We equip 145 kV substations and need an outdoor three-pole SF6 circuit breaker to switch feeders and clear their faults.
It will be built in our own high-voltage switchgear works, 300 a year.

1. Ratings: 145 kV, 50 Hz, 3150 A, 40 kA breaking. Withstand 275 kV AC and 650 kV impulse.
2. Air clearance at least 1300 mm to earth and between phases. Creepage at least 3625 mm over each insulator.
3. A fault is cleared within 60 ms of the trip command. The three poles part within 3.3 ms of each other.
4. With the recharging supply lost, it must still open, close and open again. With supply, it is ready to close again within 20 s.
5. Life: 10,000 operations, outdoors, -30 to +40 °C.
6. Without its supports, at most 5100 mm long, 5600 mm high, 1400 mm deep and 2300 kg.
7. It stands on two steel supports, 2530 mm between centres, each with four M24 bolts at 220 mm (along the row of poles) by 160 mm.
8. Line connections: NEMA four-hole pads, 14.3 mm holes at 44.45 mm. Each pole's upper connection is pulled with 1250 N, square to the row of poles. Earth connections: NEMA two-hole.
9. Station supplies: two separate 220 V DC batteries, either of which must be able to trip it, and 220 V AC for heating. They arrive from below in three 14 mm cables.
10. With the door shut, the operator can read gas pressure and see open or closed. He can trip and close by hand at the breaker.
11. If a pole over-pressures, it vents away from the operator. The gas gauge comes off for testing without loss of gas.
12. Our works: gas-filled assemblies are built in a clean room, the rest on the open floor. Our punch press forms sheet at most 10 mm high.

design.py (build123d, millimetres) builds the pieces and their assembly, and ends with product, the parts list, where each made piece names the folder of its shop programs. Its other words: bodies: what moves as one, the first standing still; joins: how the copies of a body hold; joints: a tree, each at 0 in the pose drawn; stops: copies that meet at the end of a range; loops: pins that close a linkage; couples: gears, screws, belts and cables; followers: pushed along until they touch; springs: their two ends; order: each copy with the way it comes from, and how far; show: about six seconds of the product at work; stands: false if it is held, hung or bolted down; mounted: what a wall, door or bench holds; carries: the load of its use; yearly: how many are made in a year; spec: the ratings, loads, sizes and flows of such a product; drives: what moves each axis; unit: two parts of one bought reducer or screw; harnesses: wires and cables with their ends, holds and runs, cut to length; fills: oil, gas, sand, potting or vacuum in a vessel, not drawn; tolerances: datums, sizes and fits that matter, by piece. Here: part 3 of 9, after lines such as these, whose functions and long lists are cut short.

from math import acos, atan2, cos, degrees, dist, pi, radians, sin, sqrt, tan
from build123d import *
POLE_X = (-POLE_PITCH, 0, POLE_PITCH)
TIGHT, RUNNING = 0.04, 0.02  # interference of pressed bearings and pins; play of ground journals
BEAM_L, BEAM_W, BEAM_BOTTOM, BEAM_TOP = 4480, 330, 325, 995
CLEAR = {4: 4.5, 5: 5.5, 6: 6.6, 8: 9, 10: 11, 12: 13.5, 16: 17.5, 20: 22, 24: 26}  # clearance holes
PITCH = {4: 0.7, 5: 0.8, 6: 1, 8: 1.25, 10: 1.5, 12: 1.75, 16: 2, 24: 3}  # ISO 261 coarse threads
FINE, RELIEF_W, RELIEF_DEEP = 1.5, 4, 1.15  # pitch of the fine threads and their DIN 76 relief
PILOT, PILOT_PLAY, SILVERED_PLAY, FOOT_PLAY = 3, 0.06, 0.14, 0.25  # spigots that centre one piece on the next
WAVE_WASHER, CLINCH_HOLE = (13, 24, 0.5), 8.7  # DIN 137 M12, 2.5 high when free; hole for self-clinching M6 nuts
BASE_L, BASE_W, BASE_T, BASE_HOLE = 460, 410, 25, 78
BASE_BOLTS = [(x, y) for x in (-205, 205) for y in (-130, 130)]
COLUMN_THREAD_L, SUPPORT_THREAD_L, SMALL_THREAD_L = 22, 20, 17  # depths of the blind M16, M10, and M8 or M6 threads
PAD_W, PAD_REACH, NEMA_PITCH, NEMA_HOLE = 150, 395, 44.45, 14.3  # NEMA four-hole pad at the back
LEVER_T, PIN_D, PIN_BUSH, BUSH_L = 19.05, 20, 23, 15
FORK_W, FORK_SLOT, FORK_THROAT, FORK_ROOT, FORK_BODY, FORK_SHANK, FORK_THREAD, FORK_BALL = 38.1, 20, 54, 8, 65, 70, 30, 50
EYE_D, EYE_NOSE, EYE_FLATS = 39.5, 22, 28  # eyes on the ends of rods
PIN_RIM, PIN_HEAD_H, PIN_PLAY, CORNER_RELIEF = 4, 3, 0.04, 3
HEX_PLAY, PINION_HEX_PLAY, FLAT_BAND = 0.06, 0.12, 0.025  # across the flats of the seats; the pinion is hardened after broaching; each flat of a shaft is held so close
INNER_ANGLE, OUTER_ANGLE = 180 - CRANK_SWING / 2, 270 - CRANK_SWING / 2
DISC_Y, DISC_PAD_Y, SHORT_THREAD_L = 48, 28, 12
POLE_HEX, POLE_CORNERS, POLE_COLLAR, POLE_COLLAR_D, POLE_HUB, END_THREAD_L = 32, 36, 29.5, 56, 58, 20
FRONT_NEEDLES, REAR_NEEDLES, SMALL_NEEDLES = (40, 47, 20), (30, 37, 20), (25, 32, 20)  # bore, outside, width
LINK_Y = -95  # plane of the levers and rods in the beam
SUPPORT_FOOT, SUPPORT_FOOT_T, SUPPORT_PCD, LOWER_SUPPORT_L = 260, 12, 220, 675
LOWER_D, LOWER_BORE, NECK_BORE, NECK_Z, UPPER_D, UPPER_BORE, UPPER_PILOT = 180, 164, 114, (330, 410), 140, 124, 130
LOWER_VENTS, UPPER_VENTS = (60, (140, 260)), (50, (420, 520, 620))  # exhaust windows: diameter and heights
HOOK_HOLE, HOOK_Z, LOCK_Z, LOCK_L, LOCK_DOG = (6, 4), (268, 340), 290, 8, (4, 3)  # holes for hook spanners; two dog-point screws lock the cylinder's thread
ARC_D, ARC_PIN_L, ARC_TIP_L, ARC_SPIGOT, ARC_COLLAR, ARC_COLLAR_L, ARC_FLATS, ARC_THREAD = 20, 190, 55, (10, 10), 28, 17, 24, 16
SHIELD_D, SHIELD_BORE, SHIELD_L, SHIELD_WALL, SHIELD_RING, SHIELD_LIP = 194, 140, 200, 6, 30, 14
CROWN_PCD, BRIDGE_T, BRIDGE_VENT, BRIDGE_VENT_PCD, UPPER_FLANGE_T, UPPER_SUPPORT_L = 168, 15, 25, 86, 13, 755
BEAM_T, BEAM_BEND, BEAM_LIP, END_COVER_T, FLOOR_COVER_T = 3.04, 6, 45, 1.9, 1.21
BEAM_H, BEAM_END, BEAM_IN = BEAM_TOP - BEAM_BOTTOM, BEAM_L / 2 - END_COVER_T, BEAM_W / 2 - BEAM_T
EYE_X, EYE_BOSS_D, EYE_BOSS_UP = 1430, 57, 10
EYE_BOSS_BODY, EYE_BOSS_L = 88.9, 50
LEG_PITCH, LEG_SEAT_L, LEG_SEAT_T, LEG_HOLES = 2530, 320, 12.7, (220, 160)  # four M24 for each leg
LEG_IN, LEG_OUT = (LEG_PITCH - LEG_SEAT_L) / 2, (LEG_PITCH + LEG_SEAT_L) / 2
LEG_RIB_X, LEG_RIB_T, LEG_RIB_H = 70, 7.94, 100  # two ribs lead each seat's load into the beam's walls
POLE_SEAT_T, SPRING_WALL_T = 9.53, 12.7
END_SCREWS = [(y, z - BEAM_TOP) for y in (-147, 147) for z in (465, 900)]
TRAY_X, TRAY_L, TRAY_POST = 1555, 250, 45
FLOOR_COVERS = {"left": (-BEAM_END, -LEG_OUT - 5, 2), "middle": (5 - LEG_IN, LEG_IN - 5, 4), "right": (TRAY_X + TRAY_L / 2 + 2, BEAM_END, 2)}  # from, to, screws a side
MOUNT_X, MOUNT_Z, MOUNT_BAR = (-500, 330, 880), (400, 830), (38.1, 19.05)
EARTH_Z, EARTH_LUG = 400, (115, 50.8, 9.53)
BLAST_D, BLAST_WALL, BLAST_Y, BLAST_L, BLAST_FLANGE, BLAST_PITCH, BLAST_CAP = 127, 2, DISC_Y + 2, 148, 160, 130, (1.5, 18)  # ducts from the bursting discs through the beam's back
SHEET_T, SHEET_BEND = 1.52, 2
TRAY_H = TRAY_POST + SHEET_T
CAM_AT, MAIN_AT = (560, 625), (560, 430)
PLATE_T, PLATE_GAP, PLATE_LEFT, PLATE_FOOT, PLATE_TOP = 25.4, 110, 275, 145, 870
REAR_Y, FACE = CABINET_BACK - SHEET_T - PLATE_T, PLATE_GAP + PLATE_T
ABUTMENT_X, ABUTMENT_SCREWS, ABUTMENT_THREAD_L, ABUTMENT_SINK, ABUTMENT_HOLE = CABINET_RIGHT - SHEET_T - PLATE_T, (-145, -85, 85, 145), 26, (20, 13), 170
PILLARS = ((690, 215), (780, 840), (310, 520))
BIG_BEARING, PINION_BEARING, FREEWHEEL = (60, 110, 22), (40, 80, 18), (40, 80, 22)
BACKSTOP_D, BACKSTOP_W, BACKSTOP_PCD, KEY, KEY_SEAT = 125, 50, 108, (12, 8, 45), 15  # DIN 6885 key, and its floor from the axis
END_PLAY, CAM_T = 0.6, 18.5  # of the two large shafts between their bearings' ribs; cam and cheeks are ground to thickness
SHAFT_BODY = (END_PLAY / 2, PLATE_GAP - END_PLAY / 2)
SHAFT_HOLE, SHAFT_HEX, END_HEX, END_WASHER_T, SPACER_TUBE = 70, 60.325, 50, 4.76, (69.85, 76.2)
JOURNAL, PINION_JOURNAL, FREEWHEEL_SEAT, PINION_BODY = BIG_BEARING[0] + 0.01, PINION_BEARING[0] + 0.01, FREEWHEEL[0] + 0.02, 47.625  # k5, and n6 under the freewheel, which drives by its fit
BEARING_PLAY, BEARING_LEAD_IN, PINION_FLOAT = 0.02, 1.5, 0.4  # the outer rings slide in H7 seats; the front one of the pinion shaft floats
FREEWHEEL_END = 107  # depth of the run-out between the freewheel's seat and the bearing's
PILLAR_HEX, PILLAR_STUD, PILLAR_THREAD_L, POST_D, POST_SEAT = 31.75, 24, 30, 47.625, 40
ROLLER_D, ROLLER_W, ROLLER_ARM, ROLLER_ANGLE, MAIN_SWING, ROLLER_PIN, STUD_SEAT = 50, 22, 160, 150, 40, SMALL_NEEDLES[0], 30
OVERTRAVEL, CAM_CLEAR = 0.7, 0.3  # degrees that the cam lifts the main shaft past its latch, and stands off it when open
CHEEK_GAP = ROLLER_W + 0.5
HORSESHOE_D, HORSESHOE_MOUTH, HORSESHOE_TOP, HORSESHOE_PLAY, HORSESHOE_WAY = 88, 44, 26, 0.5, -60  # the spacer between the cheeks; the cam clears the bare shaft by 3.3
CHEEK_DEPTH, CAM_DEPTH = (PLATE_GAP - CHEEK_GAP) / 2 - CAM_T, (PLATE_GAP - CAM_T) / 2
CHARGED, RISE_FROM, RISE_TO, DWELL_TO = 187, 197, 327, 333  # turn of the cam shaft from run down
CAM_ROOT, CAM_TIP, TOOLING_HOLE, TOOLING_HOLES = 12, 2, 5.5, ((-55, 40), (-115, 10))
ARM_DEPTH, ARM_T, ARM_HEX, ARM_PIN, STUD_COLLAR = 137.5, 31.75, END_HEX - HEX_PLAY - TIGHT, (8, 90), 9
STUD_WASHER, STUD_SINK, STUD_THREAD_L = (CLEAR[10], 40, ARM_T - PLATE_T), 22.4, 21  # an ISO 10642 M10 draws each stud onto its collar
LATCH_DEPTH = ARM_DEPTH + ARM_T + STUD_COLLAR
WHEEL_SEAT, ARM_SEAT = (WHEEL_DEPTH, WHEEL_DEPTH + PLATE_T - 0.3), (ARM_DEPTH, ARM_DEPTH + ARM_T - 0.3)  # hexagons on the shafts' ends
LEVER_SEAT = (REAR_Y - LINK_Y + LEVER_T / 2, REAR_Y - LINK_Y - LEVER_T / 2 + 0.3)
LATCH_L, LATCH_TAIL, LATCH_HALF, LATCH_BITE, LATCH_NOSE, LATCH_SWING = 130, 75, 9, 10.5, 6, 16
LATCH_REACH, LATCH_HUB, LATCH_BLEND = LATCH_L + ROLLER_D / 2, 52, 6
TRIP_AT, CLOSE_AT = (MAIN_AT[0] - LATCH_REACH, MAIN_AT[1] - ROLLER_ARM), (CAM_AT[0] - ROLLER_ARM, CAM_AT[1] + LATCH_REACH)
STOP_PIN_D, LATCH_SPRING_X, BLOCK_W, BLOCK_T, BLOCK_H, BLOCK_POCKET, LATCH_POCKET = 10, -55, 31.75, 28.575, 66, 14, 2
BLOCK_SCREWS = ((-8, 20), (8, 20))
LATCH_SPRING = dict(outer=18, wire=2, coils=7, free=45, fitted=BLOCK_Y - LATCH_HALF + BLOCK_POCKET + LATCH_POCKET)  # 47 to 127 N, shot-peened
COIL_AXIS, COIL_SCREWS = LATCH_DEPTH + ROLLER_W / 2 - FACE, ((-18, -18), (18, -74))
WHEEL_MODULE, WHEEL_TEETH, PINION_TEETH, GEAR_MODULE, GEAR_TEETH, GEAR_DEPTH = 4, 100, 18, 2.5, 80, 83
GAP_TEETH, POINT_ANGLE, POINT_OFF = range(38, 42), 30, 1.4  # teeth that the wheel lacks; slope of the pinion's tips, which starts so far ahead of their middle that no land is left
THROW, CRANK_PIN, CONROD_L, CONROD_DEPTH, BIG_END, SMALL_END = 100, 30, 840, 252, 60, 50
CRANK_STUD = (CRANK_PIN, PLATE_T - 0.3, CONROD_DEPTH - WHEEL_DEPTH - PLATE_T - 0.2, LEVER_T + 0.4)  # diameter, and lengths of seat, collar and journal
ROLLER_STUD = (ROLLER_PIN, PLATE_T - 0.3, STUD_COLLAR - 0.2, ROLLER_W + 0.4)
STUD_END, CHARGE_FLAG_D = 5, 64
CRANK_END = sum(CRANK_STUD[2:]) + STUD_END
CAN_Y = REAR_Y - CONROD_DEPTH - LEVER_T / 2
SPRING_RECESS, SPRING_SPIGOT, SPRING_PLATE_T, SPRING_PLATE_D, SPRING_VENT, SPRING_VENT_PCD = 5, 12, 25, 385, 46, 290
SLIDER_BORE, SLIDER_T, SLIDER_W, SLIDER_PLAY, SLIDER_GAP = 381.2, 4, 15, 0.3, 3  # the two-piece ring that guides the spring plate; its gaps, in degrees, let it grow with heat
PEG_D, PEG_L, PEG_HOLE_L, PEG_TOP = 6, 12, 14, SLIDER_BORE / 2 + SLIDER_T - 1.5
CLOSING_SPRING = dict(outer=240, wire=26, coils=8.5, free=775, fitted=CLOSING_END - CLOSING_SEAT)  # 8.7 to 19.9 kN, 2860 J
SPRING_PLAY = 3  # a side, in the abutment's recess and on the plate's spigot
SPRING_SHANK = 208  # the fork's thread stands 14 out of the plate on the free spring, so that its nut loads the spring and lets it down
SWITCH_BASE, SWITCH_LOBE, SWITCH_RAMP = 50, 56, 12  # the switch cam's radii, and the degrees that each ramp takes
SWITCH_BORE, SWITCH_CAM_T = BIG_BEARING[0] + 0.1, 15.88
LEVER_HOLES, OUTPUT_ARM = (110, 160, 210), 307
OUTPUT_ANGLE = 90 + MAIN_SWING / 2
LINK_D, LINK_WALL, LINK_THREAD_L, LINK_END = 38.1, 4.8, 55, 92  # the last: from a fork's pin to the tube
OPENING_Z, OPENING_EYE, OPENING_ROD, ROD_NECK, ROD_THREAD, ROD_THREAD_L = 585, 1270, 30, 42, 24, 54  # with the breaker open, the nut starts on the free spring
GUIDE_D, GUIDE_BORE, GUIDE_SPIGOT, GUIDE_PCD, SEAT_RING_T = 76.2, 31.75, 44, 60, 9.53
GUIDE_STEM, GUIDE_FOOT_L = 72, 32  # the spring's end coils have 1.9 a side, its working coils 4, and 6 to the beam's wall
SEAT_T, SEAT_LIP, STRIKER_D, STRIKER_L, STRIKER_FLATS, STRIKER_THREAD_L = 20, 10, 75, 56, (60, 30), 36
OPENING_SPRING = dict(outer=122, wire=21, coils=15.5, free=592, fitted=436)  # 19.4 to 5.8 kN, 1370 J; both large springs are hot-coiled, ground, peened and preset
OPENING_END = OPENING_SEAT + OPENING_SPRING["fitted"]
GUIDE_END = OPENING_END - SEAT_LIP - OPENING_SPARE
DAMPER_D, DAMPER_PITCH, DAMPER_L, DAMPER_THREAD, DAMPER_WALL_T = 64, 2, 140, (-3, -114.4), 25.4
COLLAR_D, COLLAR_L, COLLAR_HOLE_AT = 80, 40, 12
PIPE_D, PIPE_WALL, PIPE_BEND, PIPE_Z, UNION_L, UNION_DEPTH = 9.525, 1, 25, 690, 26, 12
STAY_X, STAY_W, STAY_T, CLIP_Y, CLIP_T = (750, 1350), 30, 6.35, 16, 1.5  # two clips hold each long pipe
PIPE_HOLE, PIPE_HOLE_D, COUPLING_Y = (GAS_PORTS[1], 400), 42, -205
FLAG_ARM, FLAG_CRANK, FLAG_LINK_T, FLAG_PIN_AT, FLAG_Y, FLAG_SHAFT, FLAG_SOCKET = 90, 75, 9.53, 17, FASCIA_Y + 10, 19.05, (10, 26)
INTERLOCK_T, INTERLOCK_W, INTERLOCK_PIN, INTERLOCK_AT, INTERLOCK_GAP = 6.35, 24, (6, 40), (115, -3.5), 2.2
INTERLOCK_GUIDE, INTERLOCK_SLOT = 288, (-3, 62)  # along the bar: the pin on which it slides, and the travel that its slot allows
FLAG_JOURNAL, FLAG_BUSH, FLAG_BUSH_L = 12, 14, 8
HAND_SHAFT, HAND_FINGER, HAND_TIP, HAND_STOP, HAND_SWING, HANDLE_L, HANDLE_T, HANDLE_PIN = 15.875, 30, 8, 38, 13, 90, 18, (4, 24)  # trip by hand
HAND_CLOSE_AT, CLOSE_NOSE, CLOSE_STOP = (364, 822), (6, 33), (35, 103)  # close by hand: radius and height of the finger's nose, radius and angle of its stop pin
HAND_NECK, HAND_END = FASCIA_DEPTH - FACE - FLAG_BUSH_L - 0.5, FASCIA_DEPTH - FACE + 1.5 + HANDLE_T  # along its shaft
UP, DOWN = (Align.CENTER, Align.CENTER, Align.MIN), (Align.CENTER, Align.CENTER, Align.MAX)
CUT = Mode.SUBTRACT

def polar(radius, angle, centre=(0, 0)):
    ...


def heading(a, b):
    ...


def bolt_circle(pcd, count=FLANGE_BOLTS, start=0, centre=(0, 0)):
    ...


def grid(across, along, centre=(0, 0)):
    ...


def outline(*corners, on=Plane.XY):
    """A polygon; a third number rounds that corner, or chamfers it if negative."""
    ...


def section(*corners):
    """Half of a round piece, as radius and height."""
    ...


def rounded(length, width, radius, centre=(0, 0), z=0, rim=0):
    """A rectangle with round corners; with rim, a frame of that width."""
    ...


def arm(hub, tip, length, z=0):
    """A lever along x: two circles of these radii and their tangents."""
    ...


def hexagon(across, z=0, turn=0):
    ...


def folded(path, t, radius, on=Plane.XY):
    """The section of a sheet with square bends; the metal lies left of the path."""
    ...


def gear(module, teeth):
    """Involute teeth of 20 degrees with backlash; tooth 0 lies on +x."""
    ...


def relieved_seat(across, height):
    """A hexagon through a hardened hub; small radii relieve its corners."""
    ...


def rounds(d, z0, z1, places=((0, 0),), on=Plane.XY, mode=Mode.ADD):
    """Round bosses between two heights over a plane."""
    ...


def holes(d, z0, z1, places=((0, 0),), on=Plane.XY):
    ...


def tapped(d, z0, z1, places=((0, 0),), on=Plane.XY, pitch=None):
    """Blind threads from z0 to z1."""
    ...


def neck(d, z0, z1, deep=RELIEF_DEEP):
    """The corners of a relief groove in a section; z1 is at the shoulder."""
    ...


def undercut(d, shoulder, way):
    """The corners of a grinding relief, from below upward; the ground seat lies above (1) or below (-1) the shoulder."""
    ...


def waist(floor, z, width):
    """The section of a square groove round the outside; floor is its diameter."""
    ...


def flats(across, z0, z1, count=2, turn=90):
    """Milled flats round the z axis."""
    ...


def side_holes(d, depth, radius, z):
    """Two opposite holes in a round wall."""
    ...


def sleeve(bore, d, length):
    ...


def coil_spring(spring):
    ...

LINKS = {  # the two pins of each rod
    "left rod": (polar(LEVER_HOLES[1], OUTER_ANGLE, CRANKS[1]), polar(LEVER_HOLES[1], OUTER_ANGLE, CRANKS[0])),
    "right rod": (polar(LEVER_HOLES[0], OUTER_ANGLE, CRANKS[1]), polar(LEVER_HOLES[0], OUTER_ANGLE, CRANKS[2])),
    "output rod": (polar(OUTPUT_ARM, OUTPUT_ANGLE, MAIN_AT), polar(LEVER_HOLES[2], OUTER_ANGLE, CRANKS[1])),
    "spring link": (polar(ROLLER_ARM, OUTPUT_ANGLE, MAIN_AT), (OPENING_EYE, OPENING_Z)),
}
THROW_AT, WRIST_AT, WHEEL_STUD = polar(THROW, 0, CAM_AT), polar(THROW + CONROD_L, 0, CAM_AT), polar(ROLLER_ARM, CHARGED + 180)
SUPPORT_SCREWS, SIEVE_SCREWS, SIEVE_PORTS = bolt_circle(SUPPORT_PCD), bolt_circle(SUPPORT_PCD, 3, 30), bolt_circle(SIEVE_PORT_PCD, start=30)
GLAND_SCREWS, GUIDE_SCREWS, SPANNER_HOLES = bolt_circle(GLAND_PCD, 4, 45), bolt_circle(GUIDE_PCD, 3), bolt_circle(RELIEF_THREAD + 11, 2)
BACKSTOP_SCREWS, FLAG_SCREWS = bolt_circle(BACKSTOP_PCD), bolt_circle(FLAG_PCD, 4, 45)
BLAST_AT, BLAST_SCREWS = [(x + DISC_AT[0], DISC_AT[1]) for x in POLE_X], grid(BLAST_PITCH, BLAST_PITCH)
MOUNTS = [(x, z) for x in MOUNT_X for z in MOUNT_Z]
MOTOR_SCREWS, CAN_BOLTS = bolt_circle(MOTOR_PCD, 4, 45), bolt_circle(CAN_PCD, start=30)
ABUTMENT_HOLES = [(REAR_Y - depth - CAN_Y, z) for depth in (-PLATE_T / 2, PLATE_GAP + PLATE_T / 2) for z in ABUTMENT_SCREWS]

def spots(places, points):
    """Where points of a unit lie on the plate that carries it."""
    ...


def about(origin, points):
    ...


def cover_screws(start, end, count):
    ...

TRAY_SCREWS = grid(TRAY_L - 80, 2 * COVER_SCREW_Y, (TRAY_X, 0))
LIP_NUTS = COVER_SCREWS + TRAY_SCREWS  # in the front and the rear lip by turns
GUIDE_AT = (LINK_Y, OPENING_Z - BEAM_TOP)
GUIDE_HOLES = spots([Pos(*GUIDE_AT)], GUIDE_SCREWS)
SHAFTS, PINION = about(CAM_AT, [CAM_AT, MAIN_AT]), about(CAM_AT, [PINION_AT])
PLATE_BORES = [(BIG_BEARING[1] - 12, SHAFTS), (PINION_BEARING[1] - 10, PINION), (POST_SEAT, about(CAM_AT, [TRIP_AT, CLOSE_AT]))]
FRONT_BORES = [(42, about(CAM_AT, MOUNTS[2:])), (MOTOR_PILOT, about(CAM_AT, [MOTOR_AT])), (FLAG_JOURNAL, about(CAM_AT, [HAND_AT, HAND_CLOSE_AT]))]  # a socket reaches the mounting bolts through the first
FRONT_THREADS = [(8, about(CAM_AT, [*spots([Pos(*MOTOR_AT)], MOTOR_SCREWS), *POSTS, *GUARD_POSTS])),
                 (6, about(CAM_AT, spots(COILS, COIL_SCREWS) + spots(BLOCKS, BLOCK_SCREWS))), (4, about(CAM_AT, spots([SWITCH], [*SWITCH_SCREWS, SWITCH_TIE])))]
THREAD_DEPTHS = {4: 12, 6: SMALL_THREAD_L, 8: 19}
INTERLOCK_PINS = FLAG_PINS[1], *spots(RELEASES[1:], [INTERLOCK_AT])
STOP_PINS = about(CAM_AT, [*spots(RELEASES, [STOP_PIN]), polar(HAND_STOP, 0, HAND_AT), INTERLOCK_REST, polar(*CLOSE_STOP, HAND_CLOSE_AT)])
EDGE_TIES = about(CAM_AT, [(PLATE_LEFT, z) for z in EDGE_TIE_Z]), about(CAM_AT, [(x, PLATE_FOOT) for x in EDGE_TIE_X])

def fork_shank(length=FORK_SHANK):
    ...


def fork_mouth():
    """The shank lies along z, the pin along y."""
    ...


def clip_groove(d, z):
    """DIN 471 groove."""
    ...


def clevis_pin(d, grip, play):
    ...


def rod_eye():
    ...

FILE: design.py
def make_arcing_pin():
    """The stem; the tip is centred on its spigot and electron-beam welded."""
    joint, end, (spigot, length) = ARC_TIP_L - ARC_PIN_L, BRIDGE_T + 25, ARC_SPIGOT
    with BuildPart() as part:
        revolve(section((0, joint - length + 0.5), (spigot / 2 - 0.05, joint - length + 0.5, -0.5), (spigot / 2 - 0.05, joint), (ARC_D / 2, joint), (ARC_D / 2, -ARC_COLLAR_L, 2),
                        (ARC_COLLAR / 2, -ARC_COLLAR_L, -1), (ARC_COLLAR / 2, -PILOT), *neck(ARC_THREAD, RELIEF_W - PILOT, -PILOT, 0.3)[::-1],
                        (ARC_THREAD / 2, BRIDGE_T - RELIEF_W), *neck(ARC_THREAD, BRIDGE_T, BRIDGE_T - RELIEF_W, 1.5)[::-1], (ARC_THREAD / 2, end, -1.5), (0, end)), Axis.Z)
        flats(ARC_FLATS, -ARC_COLLAR_L, -PILOT)
    return part.part


def make_arcing_tip(d=ARC_D):
    with BuildPart() as part:
        revolve(section((0, 0), (d / 2, 0, 9), (d / 2, ARC_TIP_L), (0, ARC_TIP_L)), Axis.Z)
        holes(ARC_SPIGOT[0], ARC_TIP_L - ARC_SPIGOT[1], ARC_TIP_L)
    return part.part


def make_upper_support():
    top, seat, foot = UPPER_SUPPORT_L + PILOT, UPPER_SUPPORT_L - SUPPORT_FOOT_T, (SUPPORT_FOOT - FOOT_PLAY) / 2
    with BuildPart() as part:
        revolve(section((UPPER_PILOT / 2, 0, -0.5), (SHIELD_D / 2, 0, -0.5), (SHIELD_D / 2, UPPER_FLANGE_T, 4), (UPPER_D / 2, UPPER_FLANGE_T, 4), (UPPER_D / 2, seat, 8),
                        (foot, seat, -2), (foot, top, -0.5), (UPPER_BORE / 2, top), (UPPER_BORE / 2, PILOT + 1), (UPPER_PILOT / 2, PILOT + 1)), Axis.Z)
        holes(UPPER_VENTS[0], -UPPER_D, UPPER_D, [(0, z) for z in UPPER_VENTS[1]], Plane.XZ)
        holes(CLEAR[8], 0, UPPER_FLANGE_T, bolt_circle(CROWN_PCD))
        holes(CLEAR[10], seat, top, SUPPORT_SCREWS)
    return part.part


# ---- Beam; z = 0 is its top
def pole_opening(x, z):
    """The crank housing and its lever go down through it."""
    return outline((x - 84, -74, 10), (x + 5, -74, 10), (x + 5, -125, 10), (x + 182, -125, 10), (x + 182, -84, 10), (x + 218, -84, 10),
                   (x + 218, 74, 10), (x - 84, 74, 10), on=Plane.XY.offset(z))


def beam_half(side):
    path = [(0, 0), (side * BEAM_W / 2, 0), (side * BEAM_W / 2, -BEAM_H), (side * (BEAM_W / 2 - BEAM_LIP), -BEAM_H)]
    with BuildPart() as part:
        extrude(folded(path[::-side], BEAM_T, BEAM_BEND, Plane.YZ), BEAM_END, both=True)
        for x in POLE_X:
            extrude(pole_opening(x, 0), -BEAM_T, mode=CUT)
            holes(CLEAR[16], -BEAM_T, 0, about((-x, 0), BASE_BOLTS))
        holes(EYE_BOSS_D + 0.2, -BEAM_T, 0, [(-EYE_X, 0), (EYE_X, 0)])
        holes(CLINCH_HOLE, -BEAM_H, BEAM_T - BEAM_H, LIP_NUTS)
        if side < 0:
            holes(SHAFT_HOLE, BEAM_IN, BEAM_W, about((0, BEAM_TOP), [MAIN_AT]), Plane.XZ)
            holes(PIPE_HOLE_D, BEAM_IN, BEAM_W, about((0, BEAM_TOP), [PIPE_HOLE]), Plane.XZ)
            holes(CLEAR[16], BEAM_IN, BEAM_W, about((0, BEAM_TOP), MOUNTS), Plane.XZ)
        else:
            holes(BLAST_D + 4, -BEAM_IN, -BEAM_W, BLAST_AT, Plane.XZ)
            holes(CLINCH_HOLE, -BEAM_IN, -BEAM_W, spots([Pos(*at) for at in BLAST_AT], BLAST_SCREWS), Plane.XZ)
    return part.part


def make_beam_front():
    return beam_half(-1)


def make_beam_rear():
    return beam_half(1)


def bulkhead(t, sill):
    top, foot, notch = -BEAM_T, BEAM_T - BEAM_H, EYE_BOSS_BODY / 2 + 0.1
    with BuildPart() as part:
        extrude(outline((-BEAM_IN, foot, 12), (BEAM_IN, foot, 12), (BEAM_IN, top, 12), (notch, top), (notch, EYE_BOSS_UP - EYE_BOSS_L),
                        (-notch, EYE_BOSS_UP - EYE_BOSS_L), (-notch, top), (-BEAM_IN, top, 12)), t)
        extrude(outline(*about((0, BEAM_TOP), [(-130, sill, 30), (110, sill, 30), (110, 870, 30), (-130, 870, 30)])), t, mode=CUT)  # rods and pipes pass
    return part.part


def make_bulkhead():
    with BuildPart() as part:
        add(bulkhead(BEAM_T, 420))
        holes(CLINCH_HOLE, 0, BEAM_T, END_SCREWS)
    return part.part


def make_spring_bulkhead():
    with BuildPart() as part:
        add(bulkhead(SPRING_WALL_T, 665))
        holes(GUIDE_SPIGOT + 0.6, 0, SPRING_WALL_T, [GUIDE_AT])
        holes(CLEAR[8], 0, SPRING_WALL_T, GUIDE_HOLES)
    return part.part


def make_damper_bracket():
    """Welded to the beam's front; the origin is on the damper's axis."""
    wall = -BEAM_IN - LINK_Y
    with BuildPart() as part:
        extrude(outline((wall, -90), (BEAM_IN - LINK_Y, -35), (BEAM_IN - LINK_Y, 35), (wall, 90)), DAMPER_WALL_T)
        holes(DAMPER_D + 0.4, 0, DAMPER_WALL_T)
    return part.part


def make_pole_seat():
    with BuildPart() as part:
        extrude(rounded(BASE_L + 8, 2 * (BEAM_IN - BEAM_BEND), 5), POLE_SEAT_T)
        extrude(pole_opening(0, 0), POLE_SEAT_T, mode=CUT)
        holes(CLEAR[16], 0, POLE_SEAT_T, BASE_BOLTS)
    return part.part


def make_leg_seat():
    with BuildPart() as part:
        Box(LEG_SEAT_L, BEAM_W - 2 * BEAM_LIP, LEG_SEAT_T, align=UP)
        holes(CLEAR[24], 0, LEG_SEAT_T, grid(*LEG_HOLES))
        holes(120, 0, LEG_SEAT_T)
    return part.part


def make_leg_rib():
    """It stands on the seat and both lips, from wall to wall; the origin is under the seat."""
    half = BEAM_W / 2 - BEAM_LIP
    with BuildPart() as part:
        extrude(outline((-BEAM_IN, BEAM_T, 12), (-half, BEAM_T), (-half, LEG_SEAT_T), (half, LEG_SEAT_T), (half, BEAM_T), (BEAM_IN, BEAM_T, 12),
                        (BEAM_IN, LEG_RIB_H), (-BEAM_IN, LEG_RIB_H)), LEG_RIB_T / 2, both=True)
    return part.part


def make_pipe_stay():
    """Welded to the beam's back; the pipe lies under its origin."""
    half = STAY_W / 2
    with BuildPart() as part:
        extrude(outline((-half, -PIPE_D, 5), (half, -PIPE_D, 5), (3 * half, BEAM_IN), (-3 * half, BEAM_IN)), STAY_T)
        holes(6, 0, STAY_T, [(0, CLIP_Y)])
    return part.part


def make_eye_boss():
    """It is welded into a bulkhead, and its shoulder lifts the beam from below."""
    with BuildPart() as part:
        rounds(EYE_BOSS_D, -EYE_BOSS_L, 0)
        rounds(EYE_BOSS_BODY, -EYE_BOSS_L, -EYE_BOSS_UP - BEAM_T)
        chamfer(part.edges().group_by(Axis.Z)[-1], 1.5)
        holes(24, -EYE_BOSS_L, 0)
    return part.part


def make_mount_bar():
    span = MOUNT_Z[1] - MOUNT_Z[0]
    with BuildPart() as part:
        Box(MOUNT_BAR[0], span + 60, MOUNT_BAR[1], align=DOWN)
        holes(16, -MOUNT_BAR[1], 0, [(0, -span / 2), (0, span / 2)])
    return part.part


def make_earth_lug():
    length, width, t = EARTH_LUG
    with BuildPart() as part:
        extrude(outline((0, -width), (width / 2, -width / 2, 8), (length, -width / 2, 8), (length, width / 2, 8), (width / 2, width / 2, 8), (0, width)), t)
        holes(NEMA_HOLE, 0, t, [(length - 20, 0), (length - 20 - NEMA_PITCH, 0)])  # NEMA CC 1 two-hole pad
    return part.part


def make_blast_duct():
    """It reaches over a bursting disc's rim and leads the gas out behind the beam, away from the cabinet."""
    return sleeve(BLAST_D - 2 * BLAST_WALL, BLAST_D, BLAST_L)


def make_blast_flange():
    with BuildPart() as part:
        extrude(rounded(BLAST_FLANGE, BLAST_FLANGE, 15), BEAM_T)
        holes(BLAST_D + 0.2, 0, BEAM_T)
        holes(CLEAR[6], 0, BEAM_T, BLAST_SCREWS)
    return part.part


def make_end_cover():
    with BuildPart() as part:
        extrude(rounded(BEAM_W, BEAM_H, BEAM_BEND + BEAM_T, (0, -BEAM_H / 2)), END_COVER_T)
        holes(CLEAR[6], 0, END_COVER_T, END_SCREWS)
    return part.part


def floor_cover(start, end, count):
    with BuildPart() as part:
        extrude(rounded(end - start, BEAM_W - 20, 5), -FLOOR_COVER_T)
        holes(CLEAR[6], -FLOOR_COVER_T, 0, about(((start + end) / 2, 0), cover_screws(start, end, count)))
    return part.part


def make_left_floor_cover():
    return floor_cover(*FLOOR_COVERS["left"])


def make_middle_floor_cover():
    return floor_cover(*FLOOR_COVERS["middle"])


def make_right_floor_cover():
    return floor_cover(*FLOOR_COVERS["right"])


def pan(length, width, depth):
    """A sheet with four flanges folded toward -z; its face lies on z = 0."""
    corner = SHEET_BEND + SHEET_T
    with BuildPart() as part:
        for across, along, plane in ((length, width, Plane.XZ), (width, length, Plane.YZ)):
            path = [(across / 2, -depth), (across / 2, 0), (-across / 2, 0), (-across / 2, -depth)]
            extrude(folded(path, SHEET_T, SHEET_BEND, plane), along / 2 - corner, both=True)
    return part.part


def make_drain_tray():
    with BuildPart() as part:
        add(pan(TRAY_L, BEAM_W - 18, TRAY_H))
        holes(CLEAR[6], -SHEET_T, 0, about((TRAY_X, 0), TRAY_SCREWS))
        holes(4, -SHEET_T, 0, bolt_circle(40))  # condensate runs out
    return part.part


# ---- Linkage and opening spring
def lever(hub, across, bores, turn=0, bore=PIN_BUSH, tip=22, t=LEVER_T):
    with BuildPart() as part:
        extrude(arm(hub, tip, max(bores)), t)
        extrude(hexagon(across, turn=turn), t, mode=CUT)
        holes(bore, 0, t, [(r, 0) for r in bores])
    return part.part


def make_pole_lever():
    return lever(35, POLE_HEX, LEVER_HOLES, OUTER_ANGLE - INNER_ANGLE)


def make_end_lever():
    return lever(35, POLE_HEX, LEVER_HOLES[:1], OUTER_ANGLE - INNER_ANGLE)


def make_output_lever():
    return lever(46, END_HEX, (ROLLER_ARM, OUTPUT_ARM), ROLLER_ANGLE - OUTPUT_ANGLE)


def make_end_washer():
    return sleeve(CLEAR[12], 60, END_WASHER_T)


def square_fork(shank):
    half = FORK_W / 2
    with BuildPart() as part:
        with BuildSketch(Plane.XZ):
            Circle(half)
            Rectangle(FORK_W, FORK_BODY, align=(Align.CENTER, Align.MIN))
        extrude(amount=half, both=True)
        revolve(section((0, FORK_BODY), *fork_shank(shank)), Axis.Z)
        fork_mouth()
    return part.part


def make_link_fork():
    """Half a turn sets a rod's length by 0.75."""
    return square_fork(FORK_SHANK)


def make_spring_fork():
    return square_fork(SPRING_SHANK)

def link_tube(name):
    length = round(dist(*LINKS[name])) - 2 * LINK_END
    with BuildPart() as part:
        rounds(LINK_D, -length / 2, length / 2)
        holes(LINK_D - 2 * LINK_WALL, -length / 2, length / 2)
        for end in (-1, 1):
            holes(FORK_THREAD, end * length / 2, end * (length / 2 - LINK_THREAD_L))
    return part.part


def make_phase_tube():
    return link_tube("left rod")


def make_output_tube():
    return link_tube("output rod")


def make_spring_tube():
    return link_tube("spring link")


def make_opening_spring():
    return coil_spring(OPENING_SPRING)


def make_spring_guide():
    """It keeps the opening spring straight; its end stops the closing stroke."""
    foot, top = -SPRING_WALL_T, GUIDE_END - LEG_OUT - SPRING_WALL_T
    seat, bore = OPENING_ROD / 2 + 2, GUIDE_BORE / 2
    with BuildPart() as part:
        revolve(section((seat, foot, -0.5), (GUIDE_SPIGOT / 2, foot, -1), (GUIDE_SPIGOT / 2, 0), (GUIDE_D / 2, 0, -0.5), (GUIDE_D / 2, GUIDE_FOOT_L),
                        (GUIDE_STEM / 2, GUIDE_FOOT_L + 8), (GUIDE_STEM / 2, top, -4), (seat, top, -0.5),
                        (seat, top - BUSH_L), (bore, top - BUSH_L), (bore, foot + BUSH_L), (seat, foot + BUSH_L)), Axis.Z)
        tapped(8, 0, SUPPORT_THREAD_L, GUIDE_SCREWS)
    return part.part


def make_seat_ring():
    return sleeve(GUIDE_D + 0.6, OPENING_SPRING["outer"], SEAT_RING_T)


def make_spring_rod():
    shoulder, stem = OPENING_END - OPENING_EYE, (OPENING_ROD - PIN_PLAY) / 2
    start, end = shoulder + SEAT_T, shoulder + SEAT_T + ROD_THREAD_L
    with BuildPart() as part:
        revolve(section((0, -EYE_NOSE), (EYE_D / 2, -EYE_NOSE, -4), (EYE_D / 2, ROD_NECK - 10), (stem, ROD_NECK), (stem, shoulder, -1), (ROD_THREAD / 2, shoulder),
                        (ROD_THREAD / 2, start - RELIEF_W), *neck(ROD_THREAD, start, start - RELIEF_W)[::-1], (ROD_THREAD / 2, end, -1.2), (0, end)), Axis.Z)
        rod_eye()
    return part.part


def make_spring_seat():
    """Its spigot centres the spring, and meets the guide at the end of the closing stroke."""
    rim, bore, rod = OPENING_SPRING["outer"] / 2 - 1, ROD_THREAD / 2 + 0.1, OPENING_ROD / 2 + 0.5
    with BuildPart() as part:
        revolve(section((bore, 0, -0.5), (rod, 0), (rod, -SEAT_LIP, -0.5), (GUIDE_D / 2, -SEAT_LIP, -2), (GUIDE_D / 2, 0), (rim, 0, -0.5), (rim, SEAT_T, -10), (bore, SEAT_T)), Axis.Z)
    return part.part


def make_striker_nut():
    with BuildPart() as part:
        rounds(STRIKER_D, 0, STRIKER_L)
        chamfer(part.edges().filter_by(GeomType.CIRCLE), 1)
        holes(ROD_THREAD, 0, STRIKER_THREAD_L)
        holes(ROD_THREAD + 1, STRIKER_THREAD_L, STRIKER_L)
        flats(STRIKER_FLATS[0], 0, STRIKER_FLATS[1], turn=0)
    return part.part


def make_stop_collar():
    with BuildPart() as part:
        rounds(COLLAR_D, 0, COLLAR_L)
        chamfer(part.edges().filter_by(GeomType.CIRCLE), 1)
        holes(DAMPER_D, 0, COLLAR_L)
        side_holes(*HOOK_HOLE, COLLAR_D / 2, COLLAR_HOLE_AT)
    return part.part


# ---- Spring drive
def drive_plate_plan(edge=ABUTMENT_X):
    """The outline that both plates share; the origin is on the cam shaft."""
    with BuildSketch() as sketch:
        add(outline(*about(CAM_AT, [(PLATE_LEFT, PLATE_FOOT, 30), (700, PLATE_FOOT, 60), (ABUTMENT_X - 10, 330, 10), (edge, 330), (edge, PLATE_TOP), (PLATE_LEFT, PLATE_TOP, 30)])))
        for window in ([(680, 560, 30), (870, 500, 30), (870, 780, 30), (680, 780, 30)], [(490, 725, 25), (640, 725, 25), (640, 830, 25), (490, 830, 25)],
                       [(375, 370, 25), (465, 370, 25), (465, 580, 25), (375, 580, 25)]):
            add(outline(*about(CAM_AT, window)), mode=CUT)
    return sketch.sketch


def drive_plate():
    edge = ABUTMENT_X - CAM_AT[0]
    with BuildPart() as part:
        extrude(drive_plate_plan(), PLATE_T)
        for d, places in PLATE_BORES:
            holes(d, 0, PLATE_T, places)
        tapped(12, edge, edge - ABUTMENT_THREAD_L, [(z, PLATE_T / 2) for z in ABUTMENT_SCREWS], Plane.YZ)
    return part.part


def bearing_seats(face, spare=0):
    """They open to this face, with a lead-in; spare deepens that of the pinion shaft."""
    for (_, d, width), places, more in ((BIG_BEARING, SHAFTS, 0), (PINION_BEARING, PINION, spare)):
        with Locations(*[Pos(x, y, face) * Rot(0 if face else 180, 0, 0) for x, y in places]):
            CounterSinkHole((d + BEARING_PLAY) / 2, d / 2 + BEARING_LEAD_IN, width + more, 90)


def make_rear_plate():
    with BuildPart() as part:
        add(drive_plate())
        bearing_seats(PLATE_T)
        holes(16, 0, PLATE_T, about(CAM_AT, PILLARS))
        tapped(8, PLATE_T, PLATE_T - THREAD_DEPTHS[8], spots([Pos(*PINION[0])], BACKSTOP_SCREWS))
        holes(CLEAR[16], 0, PLATE_T, about(CAM_AT, MOUNTS[2:]))
    return part.part


def make_front_plate():
    with BuildPart() as part:
        add(drive_plate())
        bearing_seats(0, PINION_FLOAT)
        for d, places in [*FRONT_BORES, (CLEAR[16], about(CAM_AT, PILLARS)), (STOP_PIN_D - TIGHT, STOP_PINS)]:
            holes(d, 0, PLATE_T, places)
        for d, places in FRONT_THREADS:
            tapped(d, PLATE_T, PLATE_T - THREAD_DEPTHS[d], places)
        for x, y in EDGE_TIES[0]:
            tapped(4, x, x + THREAD_DEPTHS[4], [(y, PLATE_T / 2)], Plane.YZ)
        for x, y in EDGE_TIES[1]:
            tapped(4, -y, -y - THREAD_DEPTHS[4], [(x, PLATE_T / 2)], Plane.XZ)
    return part.part


def standoff(across, length, d, stud_l, thread_l):
    """Hexagon bar with a stud at one end and a tapped hole at the other."""
    with BuildPart() as part:
        extrude(hexagon(across), length)
        revolve(section((0, -stud_l), (d / 2, -stud_l, -0.7 * PITCH[d]), *neck(d, -2 * PITCH[d], 0, 0.75 * PITCH[d]), (0, 0)), Axis.Z)
        tapped(d, length, length - thread_l)
    return part.part


def make_pillar():
    return standoff(PILLAR_HEX, PLATE_GAP, 16, PILLAR_STUD, PILLAR_THREAD_L)


def make_abutment():
    """The closing spring's seat; the origin is on the spring's axis, +x points to the beam."""
    back = REAR_Y + PLATE_T - CAN_Y
    with BuildPart() as part:
        extrude(outline((back, -175), (back, 175), (0, 240, 40), (-205, 122, 30), (-205, -122, 30), (0, -240, 40)), PLATE_T)
        holes(ABUTMENT_HOLE, 0, PLATE_T)
        holes(CLOSING_SPRING["outer"] + 2 * SPRING_PLAY, PLATE_T - SPRING_RECESS, PLATE_T)
        holes(8, 0, PLATE_T, CAN_BOLTS)
        holes(CLEAR[12], 0, PLATE_T, ABUTMENT_HOLES)
        holes(ABUTMENT_SINK[0], PLATE_T - ABUTMENT_SINK[1], PLATE_T, ABUTMENT_HOLES)
    return part.part


def hexagon_shaft(start, end, *seats):
    """A hexagon between the plates; each seat is a smaller one, from its shoulder to the shaft's end, and the first is tapped for an end bolt."""
    bolted = seats[0][1]
    with BuildPart() as part:
        revolve(section((0, start), (JOURNAL / 2, start, -2.5), (JOURNAL / 2, end, -2.5), (0, end)), Axis.Z)
        extrude(hexagon(SHAFT_HEX, SHAFT_BODY[0]), PLATE_GAP - END_PLAY)
        for shoulder, tip in seats:
            flats(END_HEX - HEX_PLAY, shoulder, tip, 6)
        tapped(12, bolted, bolted - END_THREAD_L if bolted > 0 else bolted + END_THREAD_L)
    return part.part


def make_cam_shaft():
    return hexagon_shaft(-BIG_BEARING[2], WHEEL_SEAT[1], WHEEL_SEAT)


def opened(turn):
    """How far the cam lets the main shaft stand open at that turn of its shaft; the lift is harmonic."""
    share = min(max((turn - RISE_FROM) / (RISE_TO - RISE_FROM), 0), 1)
    return (MAIN_SWING + OVERTRAVEL + CAM_CLEAR) * (1 + cos(pi * share)) / 2 - OVERTRAVEL


def cam_point(turn):
    """Where the roller touches the cam."""
    def centre(t):
        at = polar(ROLLER_ARM, ROLLER_ANGLE - opened(t), MAIN_AT)
        return polar(dist(at, CAM_AT), heading(CAM_AT, at) + t)
    return polar(ROLLER_D / 2, heading(centre(turn - 0.01), centre(turn + 0.01)) + 90, centre(turn))


def cam_plan():
    """The flank is a chain of arcs."""
    flank = [cam_point(t) for t in range(RISE_FROM, RISE_TO + 1, 5)]
    edge, base = cam_point(DWELL_TO), dist(flank[0], (0, 0))
    root = polar(base, heading((0, 0), edge))
    with BuildSketch() as sketch:
        with BuildLine():
            for k in range(0, len(flank) - 1, 2):
                ThreePointArc(*flank[k:k + 3])
            ThreePointArc(flank[-1], cam_point((RISE_TO + DWELL_TO) / 2), edge)
            Line(edge, root)
            ThreePointArc(root, cam_point(RISE_FROM - 90), flank[0])
        make_face()
        for corner, radius in ((root, CAM_ROOT), (edge, CAM_TIP)):
            fillet(sketch.vertices().sort_by_distance((*corner, 0))[0], radius)
    return sketch.sketch


def make_cam():
    with BuildPart() as part:
        extrude(cam_plan(), CAM_T)
        relieved_seat(SHAFT_HEX + HEX_PLAY, CAM_T)
        holes(TOOLING_HOLE, 0, CAM_T, TOOLING_HOLES)  # it is screwed down through these for milling
    return part.part


def make_cam_spacer():
    return sleeve(*SPACER_TUBE, CAM_DEPTH - SHAFT_BODY[0])


def make_cheek_spacer():
    return sleeve(*SPACER_TUBE, CHEEK_DEPTH - SHAFT_BODY[0])


def make_roller_spacer():
    """The shaft's hexagon keeps its mouth turned to the cam, whose nose passes through it."""
    with BuildPart() as part:
        rounds(HORSESHOE_D, 0, CHEEK_GAP)
        extrude(hexagon(SHAFT_HEX + HORSESHOE_PLAY), CHEEK_GAP, mode=CUT)
        Box(HORSESHOE_D, HORSESHOE_MOUTH, CHEEK_GAP, align=(Align.MIN, Align.CENTER, Align.MIN), mode=CUT)
        flats(2 * HORSESHOE_TOP, 0, CHEEK_GAP, 1, 0)
    return part.part


def make_switch_cam():
    """Its lobe switches the motor off just past dead centre, and lets it start again when the closing stroke is over."""
    on, off = 180 + CHARGED - 1, 180 + DWELL_TO
    lobe = [polar(SWITCH_LOBE, angle) for angle in (on, (on + off) / 2, off)]
    base = [polar(SWITCH_BASE, angle) for angle in (off + SWITCH_RAMP, (on + off) / 2 + 180, on - SWITCH_RAMP)]
    with BuildPart() as part:
        with BuildSketch():
            with BuildLine():
                for arc, following in ((lobe, base), (base, lobe)):
                    ThreePointArc(*arc)
                    Line(arc[-1], following[0])
            make_face()
        extrude(amount=SWITCH_CAM_T)
        holes(SWITCH_BORE, 0, SWITCH_CAM_T)
        holes(8, 0, SWITCH_LOBE, [(0, SWITCH_CAM_T / 2)], Plane.XZ)  # set screw
    return part.part


def tooth_gap():
    """It faces the pinion when the spring is charged, so that the motor runs out freely."""
    step = 360 / WHEEL_TEETH
    floor, half = polar(WHEEL_MODULE * (WHEEL_TEETH / 2 - 1.25), step * len(GAP_TEETH) / 2)
    return Rot(0, 0, step * sum(GAP_TEETH) / len(GAP_TEETH)) * rounded(30, 2 * half, 2, (floor + 12, 0))


def make_charging_wheel():
    with BuildPart() as part:
        extrude(gear(WHEEL_MODULE, WHEEL_TEETH), PLATE_T)
        extrude(tooth_gap(), PLATE_T, mode=CUT)
        extrude(hexagon(END_HEX), PLATE_T, mode=CUT)
        holes(CRANK_PIN, 0, PLATE_T, [(THROW, 0)])
        holes(STUD_SEAT, 0, PLATE_T, [WHEEL_STUD])
        holes(96, 0, PLATE_T, bolt_circle(240)[1:])
    return part.part


def stud(foot, d, seat, collar, grip):
    """A journal with a collar and a circlip groove; it is pressed in, and screwed from behind."""
    tight, free, rim, end = (foot + TIGHT) / 2, (d - RUNNING) / 2, foot / 2 + 8, collar + grip + STUD_END
    with BuildPart() as part:
        revolve(section((0, -seat), (tight, -seat, -1), *undercut(2 * tight, 0, -1), (rim, 0, -0.5), (rim, collar, -0.5),
                        *undercut(2 * free, collar, 1), (free, end, -1), (0, end)), Axis.Z)
        revolve(clip_groove(d, collar + grip), Axis.Z, mode=CUT)
        tapped(10, -seat, STUD_THREAD_L - seat)
    return part.part


def make_crank_pin():
    with BuildPart() as part:
        add(stud(CRANK_PIN, *CRANK_STUD))
        tapped(6, CRANK_END, CRANK_END - SHORT_THREAD_L)
    return part.part


def make_charge_flag():
    """It rides on the crank pin, close behind the guard's slots."""
    return sleeve(CLEAR[6], CHARGE_FLAG_D, SHEET_T)


def make_stud_washer():
    bore, d, t = STUD_WASHER
    with BuildPart() as part:
        rounds(d, 0, t)
        with Locations((0, 0, t)):
            CounterSinkHole(bore / 2, STUD_SINK / 2, counter_sink_angle=90)
    return part.part


def make_roller_stud():
    return stud(STUD_SEAT, *ROLLER_STUD)


def make_connecting_rod():
    with BuildPart() as part:
        extrude(arm(16, 15, CONROD_L), LEVER_T)
        rounds(BIG_END, 0, LEVER_T)
        rounds(SMALL_END, 0, LEVER_T, [(CONROD_L, 0)])
        fillet([e for e in part.edges().filter_by(Axis.Z) if 0 < e.center().X < CONROD_L and abs(e.center().Y) > 1], 30)
        holes(CRANK_PIN + 4, 0, LEVER_T)
        holes(PIN_BUSH, 0, LEVER_T, [(CONROD_L, 0)])
    return part.part


def make_closing_spring():
    return coil_spring(CLOSING_SPRING)


def make_spring_plate():
    rim, bore, spigot = SPRING_PLATE_D / 2, FORK_THREAD / 2 + 0.25, CLOSING_SPRING["outer"] / 2 - CLOSING_SPRING["wire"] - SPRING_PLAY
    with BuildPart() as part:
        revolve(section((bore, -SPRING_SPIGOT), (spigot, -SPRING_SPIGOT, 4), (spigot, 0), (rim, 0), (rim, SPRING_PLATE_T, -1), (bore, SPRING_PLATE_T)), Axis.Z)
        revolve(waist(SLIDER_BORE - SLIDER_PLAY, SPRING_PLATE_T / 2, SLIDER_W + SLIDER_PLAY), Axis.Z, mode=CUT)
        for way in (-1, 1):
            holes(PEG_D, way * rim, way * (rim - PEG_HOLE_L), [(0, SPRING_PLATE_T / 2)], Plane.XZ)
        holes(SPRING_VENT, 0, SPRING_PLATE_T, bolt_circle(SPRING_VENT_PCD, 12))  # the air passes
    return part.part


def make_guide_ring():
    """One half; the two lie in the spring plate's groove with their gaps to the sides, each on a peg, and the cylinder keeps them in."""
    inside, outside = SLIDER_BORE / 2, SLIDER_BORE / 2 + SLIDER_T
    with BuildPart() as part:
        revolve(section((inside, 0), (outside, 0), (outside, SLIDER_W), (inside, SLIDER_W)), -Axis.Z, 180 - SLIDER_GAP)
        holes(CLEAR[PEG_D], 0, SLIDER_BORE, [(0, SLIDER_W / 2)], Plane.XZ)
    return part.part


def make_main_shaft():
    with BuildPart() as part:
        add(hexagon_shaft(LEVER_SEAT[1], ARM_SEAT[1], LEVER_SEAT, ARM_SEAT))
        holes(ARM_PIN[0], -END_HEX, END_HEX, [(0, ARM_DEPTH + ARM_T / 2)], Plane.YZ.rotated((0, 0, -ROLLER_ANGLE)))
    return part.part


def make_roller_cheek():
    return lever(50, SHAFT_HEX + HEX_PLAY, (ROLLER_ARM,), bore=ROLLER_PIN, tip=24, t=CAM_T)


def make_roller_pin():
    return clevis_pin(ROLLER_PIN, CHEEK_GAP + 2 * CAM_T, RUNNING)


def make_roller():
    with BuildPart() as part:
        rounds(ROLLER_D, 0, ROLLER_W)
        chamfer(part.edges().filter_by(GeomType.CIRCLE), 0.8)
        holes(SMALL_NEEDLES[1] - TIGHT, 0, ROLLER_W)
    return part.part


def make_latch_arm():
    """Pressed on its hexagon, and pinned."""
    with BuildPart() as part:
        add(lever(48, ARM_HEX, (ROLLER_ARM,), bore=STUD_SEAT, tip=32, t=ARM_T))
        holes(STUD_WASHER[1] + 2, 0, STUD_WASHER[2], [(ROLLER_ARM, 0)])
        tapped(6, ARM_T, ARM_T - SMALL_THREAD_L, [(FLAG_ARM, 0)])
        holes(ARM_PIN[0], -END_HEX, END_HEX, [(0, ARM_T / 2)], Plane.XZ)
    return part.part


def make_latch():
    """Its tip is an arc about the pivot, so the load neither draws it in nor throws it out; the roller leaves over a round nose."""
    half, tail = LATCH_HALF, LATCH_TAIL + 12
    with BuildPart() as part:
        with BuildSketch() as plan:
            add(outline((-tail, half, 3), (-tail, -half, 3), (-half, -half), (-half, -tail, 3), (half, -tail, 3), (half, -20), (LATCH_L + 5, -12),
                        (LATCH_L + 5, LATCH_BITE), (0, LATCH_BITE), (0, half)))
            Circle(LATCH_HUB / 2)
            fillet([v for v in plan.vertices() if abs(dist((v.X, v.Y), (0, 0)) - LATCH_HUB / 2) < 0.01], LATCH_BLEND)
            Circle(LATCH_L, mode=Mode.INTERSECT)
            fillet(plan.vertices().sort_by_distance((LATCH_L, LATCH_BITE, 0))[0], LATCH_NOSE)
        extrude(amount=ROLLER_W)
        holes(SMALL_NEEDLES[1] - TIGHT, 0, ROLLER_W)
        holes(LATCH_SPRING["outer"] + 1, -half, LATCH_POCKET - half, [(LATCH_SPRING_X, ROLLER_W / 2)], Plane.XZ)
        holes(INTERLOCK_PIN[0], 0, ROLLER_W, [INTERLOCK_AT])
    return part.part


def make_latch_post():
    shoulder, end = LATCH_DEPTH - 0.2, LATCH_DEPTH + ROLLER_W + 0.2
    seat, journal = (POST_SEAT - RUNNING) / 2, (ROLLER_PIN - RUNNING) / 2
    with BuildPart() as part:
        revolve(section((0, -22), (seat, -22, -1), *undercut(2 * seat, 0, -1), (POST_D / 2, 0, -1), (POST_D / 2, PLATE_GAP, -1), *undercut(2 * seat, PLATE_GAP, 1),
                        (seat, shoulder, -1), *undercut(2 * journal, shoulder, 1), (journal, end + 5, -1), (0, end + 5)), Axis.Z)
        revolve(clip_groove(ROLLER_PIN, end), Axis.Z, mode=CUT)
    return part.part


def make_latch_block():
    with BuildPart() as part:
        Box(BLOCK_W, BLOCK_T, BLOCK_H, align=(Align.CENTER, Align.MIN, Align.MIN))
        holes(LATCH_SPRING["outer"] + 2, -BLOCK_POCKET, 0, [(0, COIL_AXIS)], Plane.XZ)
        holes(CLEAR[6], 0, BLOCK_H, BLOCK_SCREWS)
    return part.part


def make_latch_spring():
    return coil_spring(LATCH_SPRING)


def make_interlock_bar():
    """The flag's crank moves it. Its nose bars the closing latch's pin until the breaker is open."""
    half, nose = INTERLOCK_W / 2, dist(*INTERLOCK_PINS) - INTERLOCK_PIN[0] / 2 - INTERLOCK_GAP
    with BuildPart() as part:
        with BuildSketch():
            add(outline((0, -half), (nose, -half, 3), (nose, half, 3), (0, half)))
            Circle(half)
            with Locations((INTERLOCK_GUIDE + sum(INTERLOCK_SLOT) / 2, 0)):
                SlotCenterToCenter(INTERLOCK_SLOT[1] - INTERLOCK_SLOT[0], STOP_PIN_D + 0.4, mode=CUT)
        extrude(amount=INTERLOCK_T)
        holes(8.1, 0, INTERLOCK_T)
    return part.part


def make_trip_shaft():
    """It runs from the front plate, whose face is z = 0, to the handle on the fascia."""
    body, journal = HAND_SHAFT / 2, FLAG_JOURNAL / 2 - 0.05
    with BuildPart() as part:
        revolve(section((0, -20), (journal, -20, -1), (journal, 0), (body, 0), (body, HAND_NECK, -0.5), (journal, HAND_NECK), (journal, HAND_END, -1), (0, HAND_END)), Axis.Z)
        holes(HANDLE_PIN[0], -HAND_SHAFT, HAND_SHAFT, [(0, HAND_END - HANDLE_T / 2)], Plane.XZ)
    return part.part


def make_trip_finger():
    """It pushes the second trip coil's plunger; a pin in its eye stops it both ways."""
    eye = STOP_PIN_D + 4 * HAND_STOP * sin(radians(HAND_SWING / 4))
    with BuildPart() as part:
        extrude(outline((-HAND_TIP, HAND_FINGER + HAND_TIP, HAND_TIP - 0.5), (-HAND_TIP, HAND_FINGER - 3, 6), (-4, 18, 4), (-15, 10, 5), (-15, -15, 10), (HAND_STOP + 17, -22, 12),
                        (HAND_STOP + 17, 13, 12), (HAND_TIP + 4, 13, 5), (HAND_TIP, HAND_FINGER + HAND_TIP, HAND_TIP - 0.5)), FLAG_LINK_T)
        holes(HAND_SHAFT, 0, FLAG_LINK_T)
        holes(eye, 0, FLAG_LINK_T, [polar(HAND_STOP, -HAND_SWING / 2)])
    return part.part


def make_close_finger():
    """It pushes the closing latch's free tail, so the interlock bars it as it does the coil; a pin in its eye stops it both ways."""
    (radius, height), (reach, way) = CLOSE_NOSE, CLOSE_STOP
    nose, eye = (CLOSE_AT[0] - LATCH_HALF - 0.3 - radius - HAND_CLOSE_AT[0], height), polar(reach, way + HAND_SWING / 2)
    corners = [((0, 0), 14), (nose, radius), (eye, 16)]
    with BuildPart() as part:
        with BuildSketch():
            for (a, first), (b, second) in zip(corners, corners[1:] + corners[:1]):
                add(Pos(*a) * Rot(0, 0, heading(a, b)) * arm(first, second, dist(a, b)))
        extrude(amount=FLAG_LINK_T)
        holes(HAND_SHAFT, 0, FLAG_LINK_T)
        holes(STOP_PIN_D + 4 * reach * sin(radians(HAND_SWING / 4)), 0, FLAG_LINK_T, [eye])
    return part.part


def key_plan():
    """The backstop's key, on the floor of its keyway."""
    with BuildSketch(Plane.XZ.offset(KEY_SEAT)) as sketch:
        with Locations((0, BACKSTOP_W / 2)):
            SlotOverall(KEY[2], KEY[0], rotation=90)
    return sketch.sketch


def make_pinion_shaft():
    start, (shoulder, end), journal, body = -PINION_BEARING[2], WHEEL_SEAT, PINION_JOURNAL / 2, PINION_BODY / 2
    with BuildPart() as part:
        revolve(section((0, start), (journal, start, -1.5), (journal, BACKSTOP_W), (body, BACKSTOP_W, -0.5), (body, GEAR_DEPTH, -0.5), (FREEWHEEL_SEAT / 2, GEAR_DEPTH),
                        (FREEWHEEL_SEAT / 2, FREEWHEEL_END), *undercut(PINION_JOURNAL, FREEWHEEL_END, 1), (journal, FACE), (journal - 0.5, FACE + 3), (journal - 0.5, end, -2.5), (0, end)), Axis.Z)
        flats(POLE_HEX - PINION_HEX_PLAY, shoulder, end, 6)
        extrude(key_plan(), KEY[1], mode=CUT)  # DIN 6885 keyway
        tapped(12, end, end - END_THREAD_L)
    return part.part


def tooth_points():
    """The corners cut from the backs of the pinion's teeth; the wheel's first tooth after its gap slides off them into mesh."""
    crest = (WHEEL_MODULE * (PINION_TEETH / 2 + 1), POINT_OFF)
    high, low = polar(1, 90 - POINT_ANGLE, crest), polar(-5, 90 - POINT_ANGLE, crest)
    return [spots([Rot(0, 0, k * 360 / PINION_TEETH)], [high, low, (high[0], low[1])]) for k in range(PINION_TEETH)]


def make_charging_pinion():
    with BuildPart() as part:
        extrude(gear(WHEEL_MODULE, PINION_TEETH), PLATE_T)
        for corners in tooth_points():
            extrude(outline(*corners), PLATE_T, mode=CUT)
        relieved_seat(POLE_HEX, PLATE_T)
    return part.part
